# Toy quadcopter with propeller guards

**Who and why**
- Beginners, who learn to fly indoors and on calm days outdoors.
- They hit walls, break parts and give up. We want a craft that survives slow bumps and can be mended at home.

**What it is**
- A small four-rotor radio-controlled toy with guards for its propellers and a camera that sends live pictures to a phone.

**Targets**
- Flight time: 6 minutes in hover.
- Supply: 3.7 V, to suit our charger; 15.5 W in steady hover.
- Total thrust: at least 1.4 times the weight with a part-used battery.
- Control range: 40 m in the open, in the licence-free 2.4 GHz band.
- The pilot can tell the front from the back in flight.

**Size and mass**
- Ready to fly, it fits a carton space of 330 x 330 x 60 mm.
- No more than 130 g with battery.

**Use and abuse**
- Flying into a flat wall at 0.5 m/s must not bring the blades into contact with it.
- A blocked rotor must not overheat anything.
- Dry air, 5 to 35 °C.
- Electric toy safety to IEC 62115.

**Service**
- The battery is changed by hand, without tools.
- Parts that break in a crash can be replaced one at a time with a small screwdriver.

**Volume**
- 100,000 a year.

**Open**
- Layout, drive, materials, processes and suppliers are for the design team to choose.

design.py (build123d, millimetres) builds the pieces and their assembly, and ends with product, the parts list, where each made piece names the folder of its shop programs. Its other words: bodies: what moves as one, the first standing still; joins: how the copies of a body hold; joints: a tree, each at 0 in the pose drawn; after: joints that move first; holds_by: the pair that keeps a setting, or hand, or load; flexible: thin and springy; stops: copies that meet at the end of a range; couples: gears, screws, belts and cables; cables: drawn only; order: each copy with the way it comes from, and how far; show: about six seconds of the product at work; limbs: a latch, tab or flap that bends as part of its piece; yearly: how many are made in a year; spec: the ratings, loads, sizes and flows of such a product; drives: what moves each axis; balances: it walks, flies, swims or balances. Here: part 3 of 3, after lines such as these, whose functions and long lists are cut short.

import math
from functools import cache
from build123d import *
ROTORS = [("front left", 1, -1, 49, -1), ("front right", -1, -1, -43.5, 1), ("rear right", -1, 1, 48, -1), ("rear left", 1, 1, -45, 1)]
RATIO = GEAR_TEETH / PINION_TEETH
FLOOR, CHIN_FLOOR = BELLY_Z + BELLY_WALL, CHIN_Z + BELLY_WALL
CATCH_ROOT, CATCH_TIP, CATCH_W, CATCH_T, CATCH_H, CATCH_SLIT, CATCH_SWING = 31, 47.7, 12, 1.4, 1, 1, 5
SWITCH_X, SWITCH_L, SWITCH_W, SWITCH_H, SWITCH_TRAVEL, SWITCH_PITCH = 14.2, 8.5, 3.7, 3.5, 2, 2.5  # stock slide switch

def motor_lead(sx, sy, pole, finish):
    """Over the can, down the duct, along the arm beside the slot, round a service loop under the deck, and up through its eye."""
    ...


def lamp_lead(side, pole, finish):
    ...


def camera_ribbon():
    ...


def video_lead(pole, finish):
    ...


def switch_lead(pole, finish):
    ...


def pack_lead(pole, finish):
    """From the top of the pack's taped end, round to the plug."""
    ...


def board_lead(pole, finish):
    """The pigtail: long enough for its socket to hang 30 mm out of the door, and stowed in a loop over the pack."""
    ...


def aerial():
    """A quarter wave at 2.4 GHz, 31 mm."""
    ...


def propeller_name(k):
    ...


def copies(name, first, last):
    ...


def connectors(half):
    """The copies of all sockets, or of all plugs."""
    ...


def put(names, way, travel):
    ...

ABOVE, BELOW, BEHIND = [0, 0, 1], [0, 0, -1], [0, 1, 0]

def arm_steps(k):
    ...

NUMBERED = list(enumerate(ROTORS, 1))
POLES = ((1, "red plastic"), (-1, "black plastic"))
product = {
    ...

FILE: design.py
    "limbs": [{"name": "door catch", "of": "Belly-1", "box": [[-CATCH_W / 2 - 0.3, CATCH_ROOT, FLOOR - CATCH_T - 0.3], [CATCH_W / 2 + 0.3, CATCH_TIP + 0.3, FLOOR + CATCH_H + 0.3]], "at": [0, CATCH_ROOT, FLOOR - CATCH_T / 2], "axis": [1, 0, 0], "range": [-CATCH_SWING, 0]}],
    "stops": [{"joint": "door", "at": 90, "between": ["Battery door-1", "Belly-1"]}],
    "couples": [{"follows": f"{name} motor", "drive": f"{name} rotor", "ratio": -RATIO, "between": [f"Pinion-{k}", f"Spur gear-{k}"]} for k, (name, *_) in NUMBERED],
    # Full throttle: 5,700 rpm, 6.8 mN m and 57 g of thrust at each rotor, from 1.9 A at its motor. Hover: 4,000 rpm, 3.4 mN m, 1 A.
    "drives": [{"joint": f"{name} rotor", "by": [f"Motor can-{k}", f"Motor shaft-{k}"], "rated": 0.0055, "peak": 0.008, "speed": 35400} for k, (name, *_) in NUMBERED],
    "balances": True,  # in the air, by its inertial sensor; on the ground it stands on four feet
    # VBAT: pouch cell, 3.7 V, 4.2 A in hover and 8 A at full throttle, through the 9 A plug and two 1.2 mm leads to J1, then a shunt of 2 milliohms.
    #   Motors: low-side MOSFETs Q1 to Q4 (5 A, 20 A pulsed), resettable fuses F1 to F4 (hold 2.6 A, 1.9 A when hot; trip 5.2 A), sockets J2 to J5 (2 poles, 3 A), two 0.7 mm leads each.
    #   Red or white is plus. Seen from its pinion, a motor with red and blue leads turns clockwise and drives a CW propeller; one with white and black turns the other way.
    #   A winding has 0.5 ohm, and would draw 5.7 A standing with its gate full on. U5 reads the shunt in each motor's pulse; the controller
    #   ramps each start and keeps each motor to 2.2 A, the drives' peak, and stops all four within 0.1 s when a rotor is blocked.
    #   If that fails, the blocked motor's fuse opens within seconds.
    #   Lamps: Q5, sockets J6 and J7 (4 poles), 8 mA each. Video board: Q6, socket J8 (5 poles), 0.22 A; the camera head hangs on its flat cable.
    # +3V0: regulator U4, 40 mA, fed through the slide switch on J9 (3 poles): controller U1, inertial sensor U2, receiver U3 with its wire aerial, current amplifier U5.
    # With the switch off all gates are low and the rotors stop. There are no brakes or encoders.
    # The controller's program, the hand-held transmitter and the charger are left out
    "cables": [
        *[motor_lead(sx, sy, pole, f"{colour} plastic") for _, sx, sy, _, hand in ROTORS for pole, colour in zip((1, -1), ("red", "blue") if hand < 0 else ("white", "black"))],
        *[lamp_lead(side, *pole) for side in (1, -1) for pole in POLES],
        *[pair(*pole) for pair in (video_lead, switch_lead, pack_lead, board_lead) for pole in POLES],
        camera_ribbon(),
        aerial(),
    ],
    "order": [
        *[step for k, _ in NUMBERED for step in arm_steps(k)],
        {"group": "camera", "steps": [{"put": ["Camera housing-1"]}, put(["Camera module-1"], BEHIND, 12)]},
        {"group": "nose", "steps": [{"put": ["Nose grille-1"]}, put(copies("Lamp", 1, 2), BEHIND, 10)]},
        {"group": "board", "steps": [
            {"put": ["Flight board-1"]},
            put(connectors("socket"), ABOVE, 8),
            put(copies("Board damper", 1, 2), ABOVE, 8),
        ]},
        {"put": ["Belly-1"]},
        put(["Power switch-1", "Switch lever-1"], ABOVE, 28),  # into its pocket, where the frame's legs will hold it down
        put(["@camera"], BELOW, 32),
        put(["Video board-1"], ABOVE, 20),  # the flat cable is plugged in; a bar of the frame will hold the board down
        put(["@nose"], ABOVE, 12),
        *[put([f"@arm {k}"], ABOVE, 20) for k, _ in NUMBERED],
        put(copies("Shell screw", 1, 4), BELOW, 28),
        put(["Battery-1", "Pull tab-1"], BEHIND, 75),  # pack and plug go in last, this same way, through the open door
        put(["Power plug-1"], BEHIND, 35),
        put(["Battery door-1"], ABOVE, 24),
        put(["Frame-1"], ABOVE, 30),  # the leads are then drawn up through its open windows and clipped into its eyes
        {"put": ["Power socket-1"], "path": [[0, -5, 0], [0, 0, 4], [5, 0, 0], [0, 15, 0], [0, 0, 15]]},  # on the board's pigtail, down through the rear window
        put(["@board"], ABOVE, 12),
        put(copies("Board screw", 1, 2), ABOVE, 12),
        put(connectors("plug"), ABOVE, 16),
        put(["Canopy-1"], ABOVE, 22),
        put(copies("Shell screw", 5, 8), BELOW, 38),
        *[put([f"Guard-{k}"], [sx, sy, 0], 20) for k, (_, sx, sy, _, _) in NUMBERED],
        put([propeller_name(k) for k, _ in NUMBERED], ABOVE, 15),
        put(copies("Propeller screw", 1, 4), ABOVE, 10),
        put(copies("Hub cap", 1, 4), ABOVE, 8),
    ],
    "show": [
        {"move": {"switch": SWITCH_TRAVEL}, "seconds": 0.5},
        {"light": True, "seconds": 0.5},
        {"move": {f"{name} rotor": hand * 360 for name, _, _, _, hand in ROTORS}, "seconds": 1.5},
        {"move": {f"{name} rotor": hand * 2880 for name, _, _, _, hand in ROTORS}, "seconds": 3.5, "steady": True},
    ],
    "spec": {"grams": 100, "size": [297, 297, 55], "volts": 3.7, "watts": 15.5, "run_hours": 0.1, "use": "toy"},
}
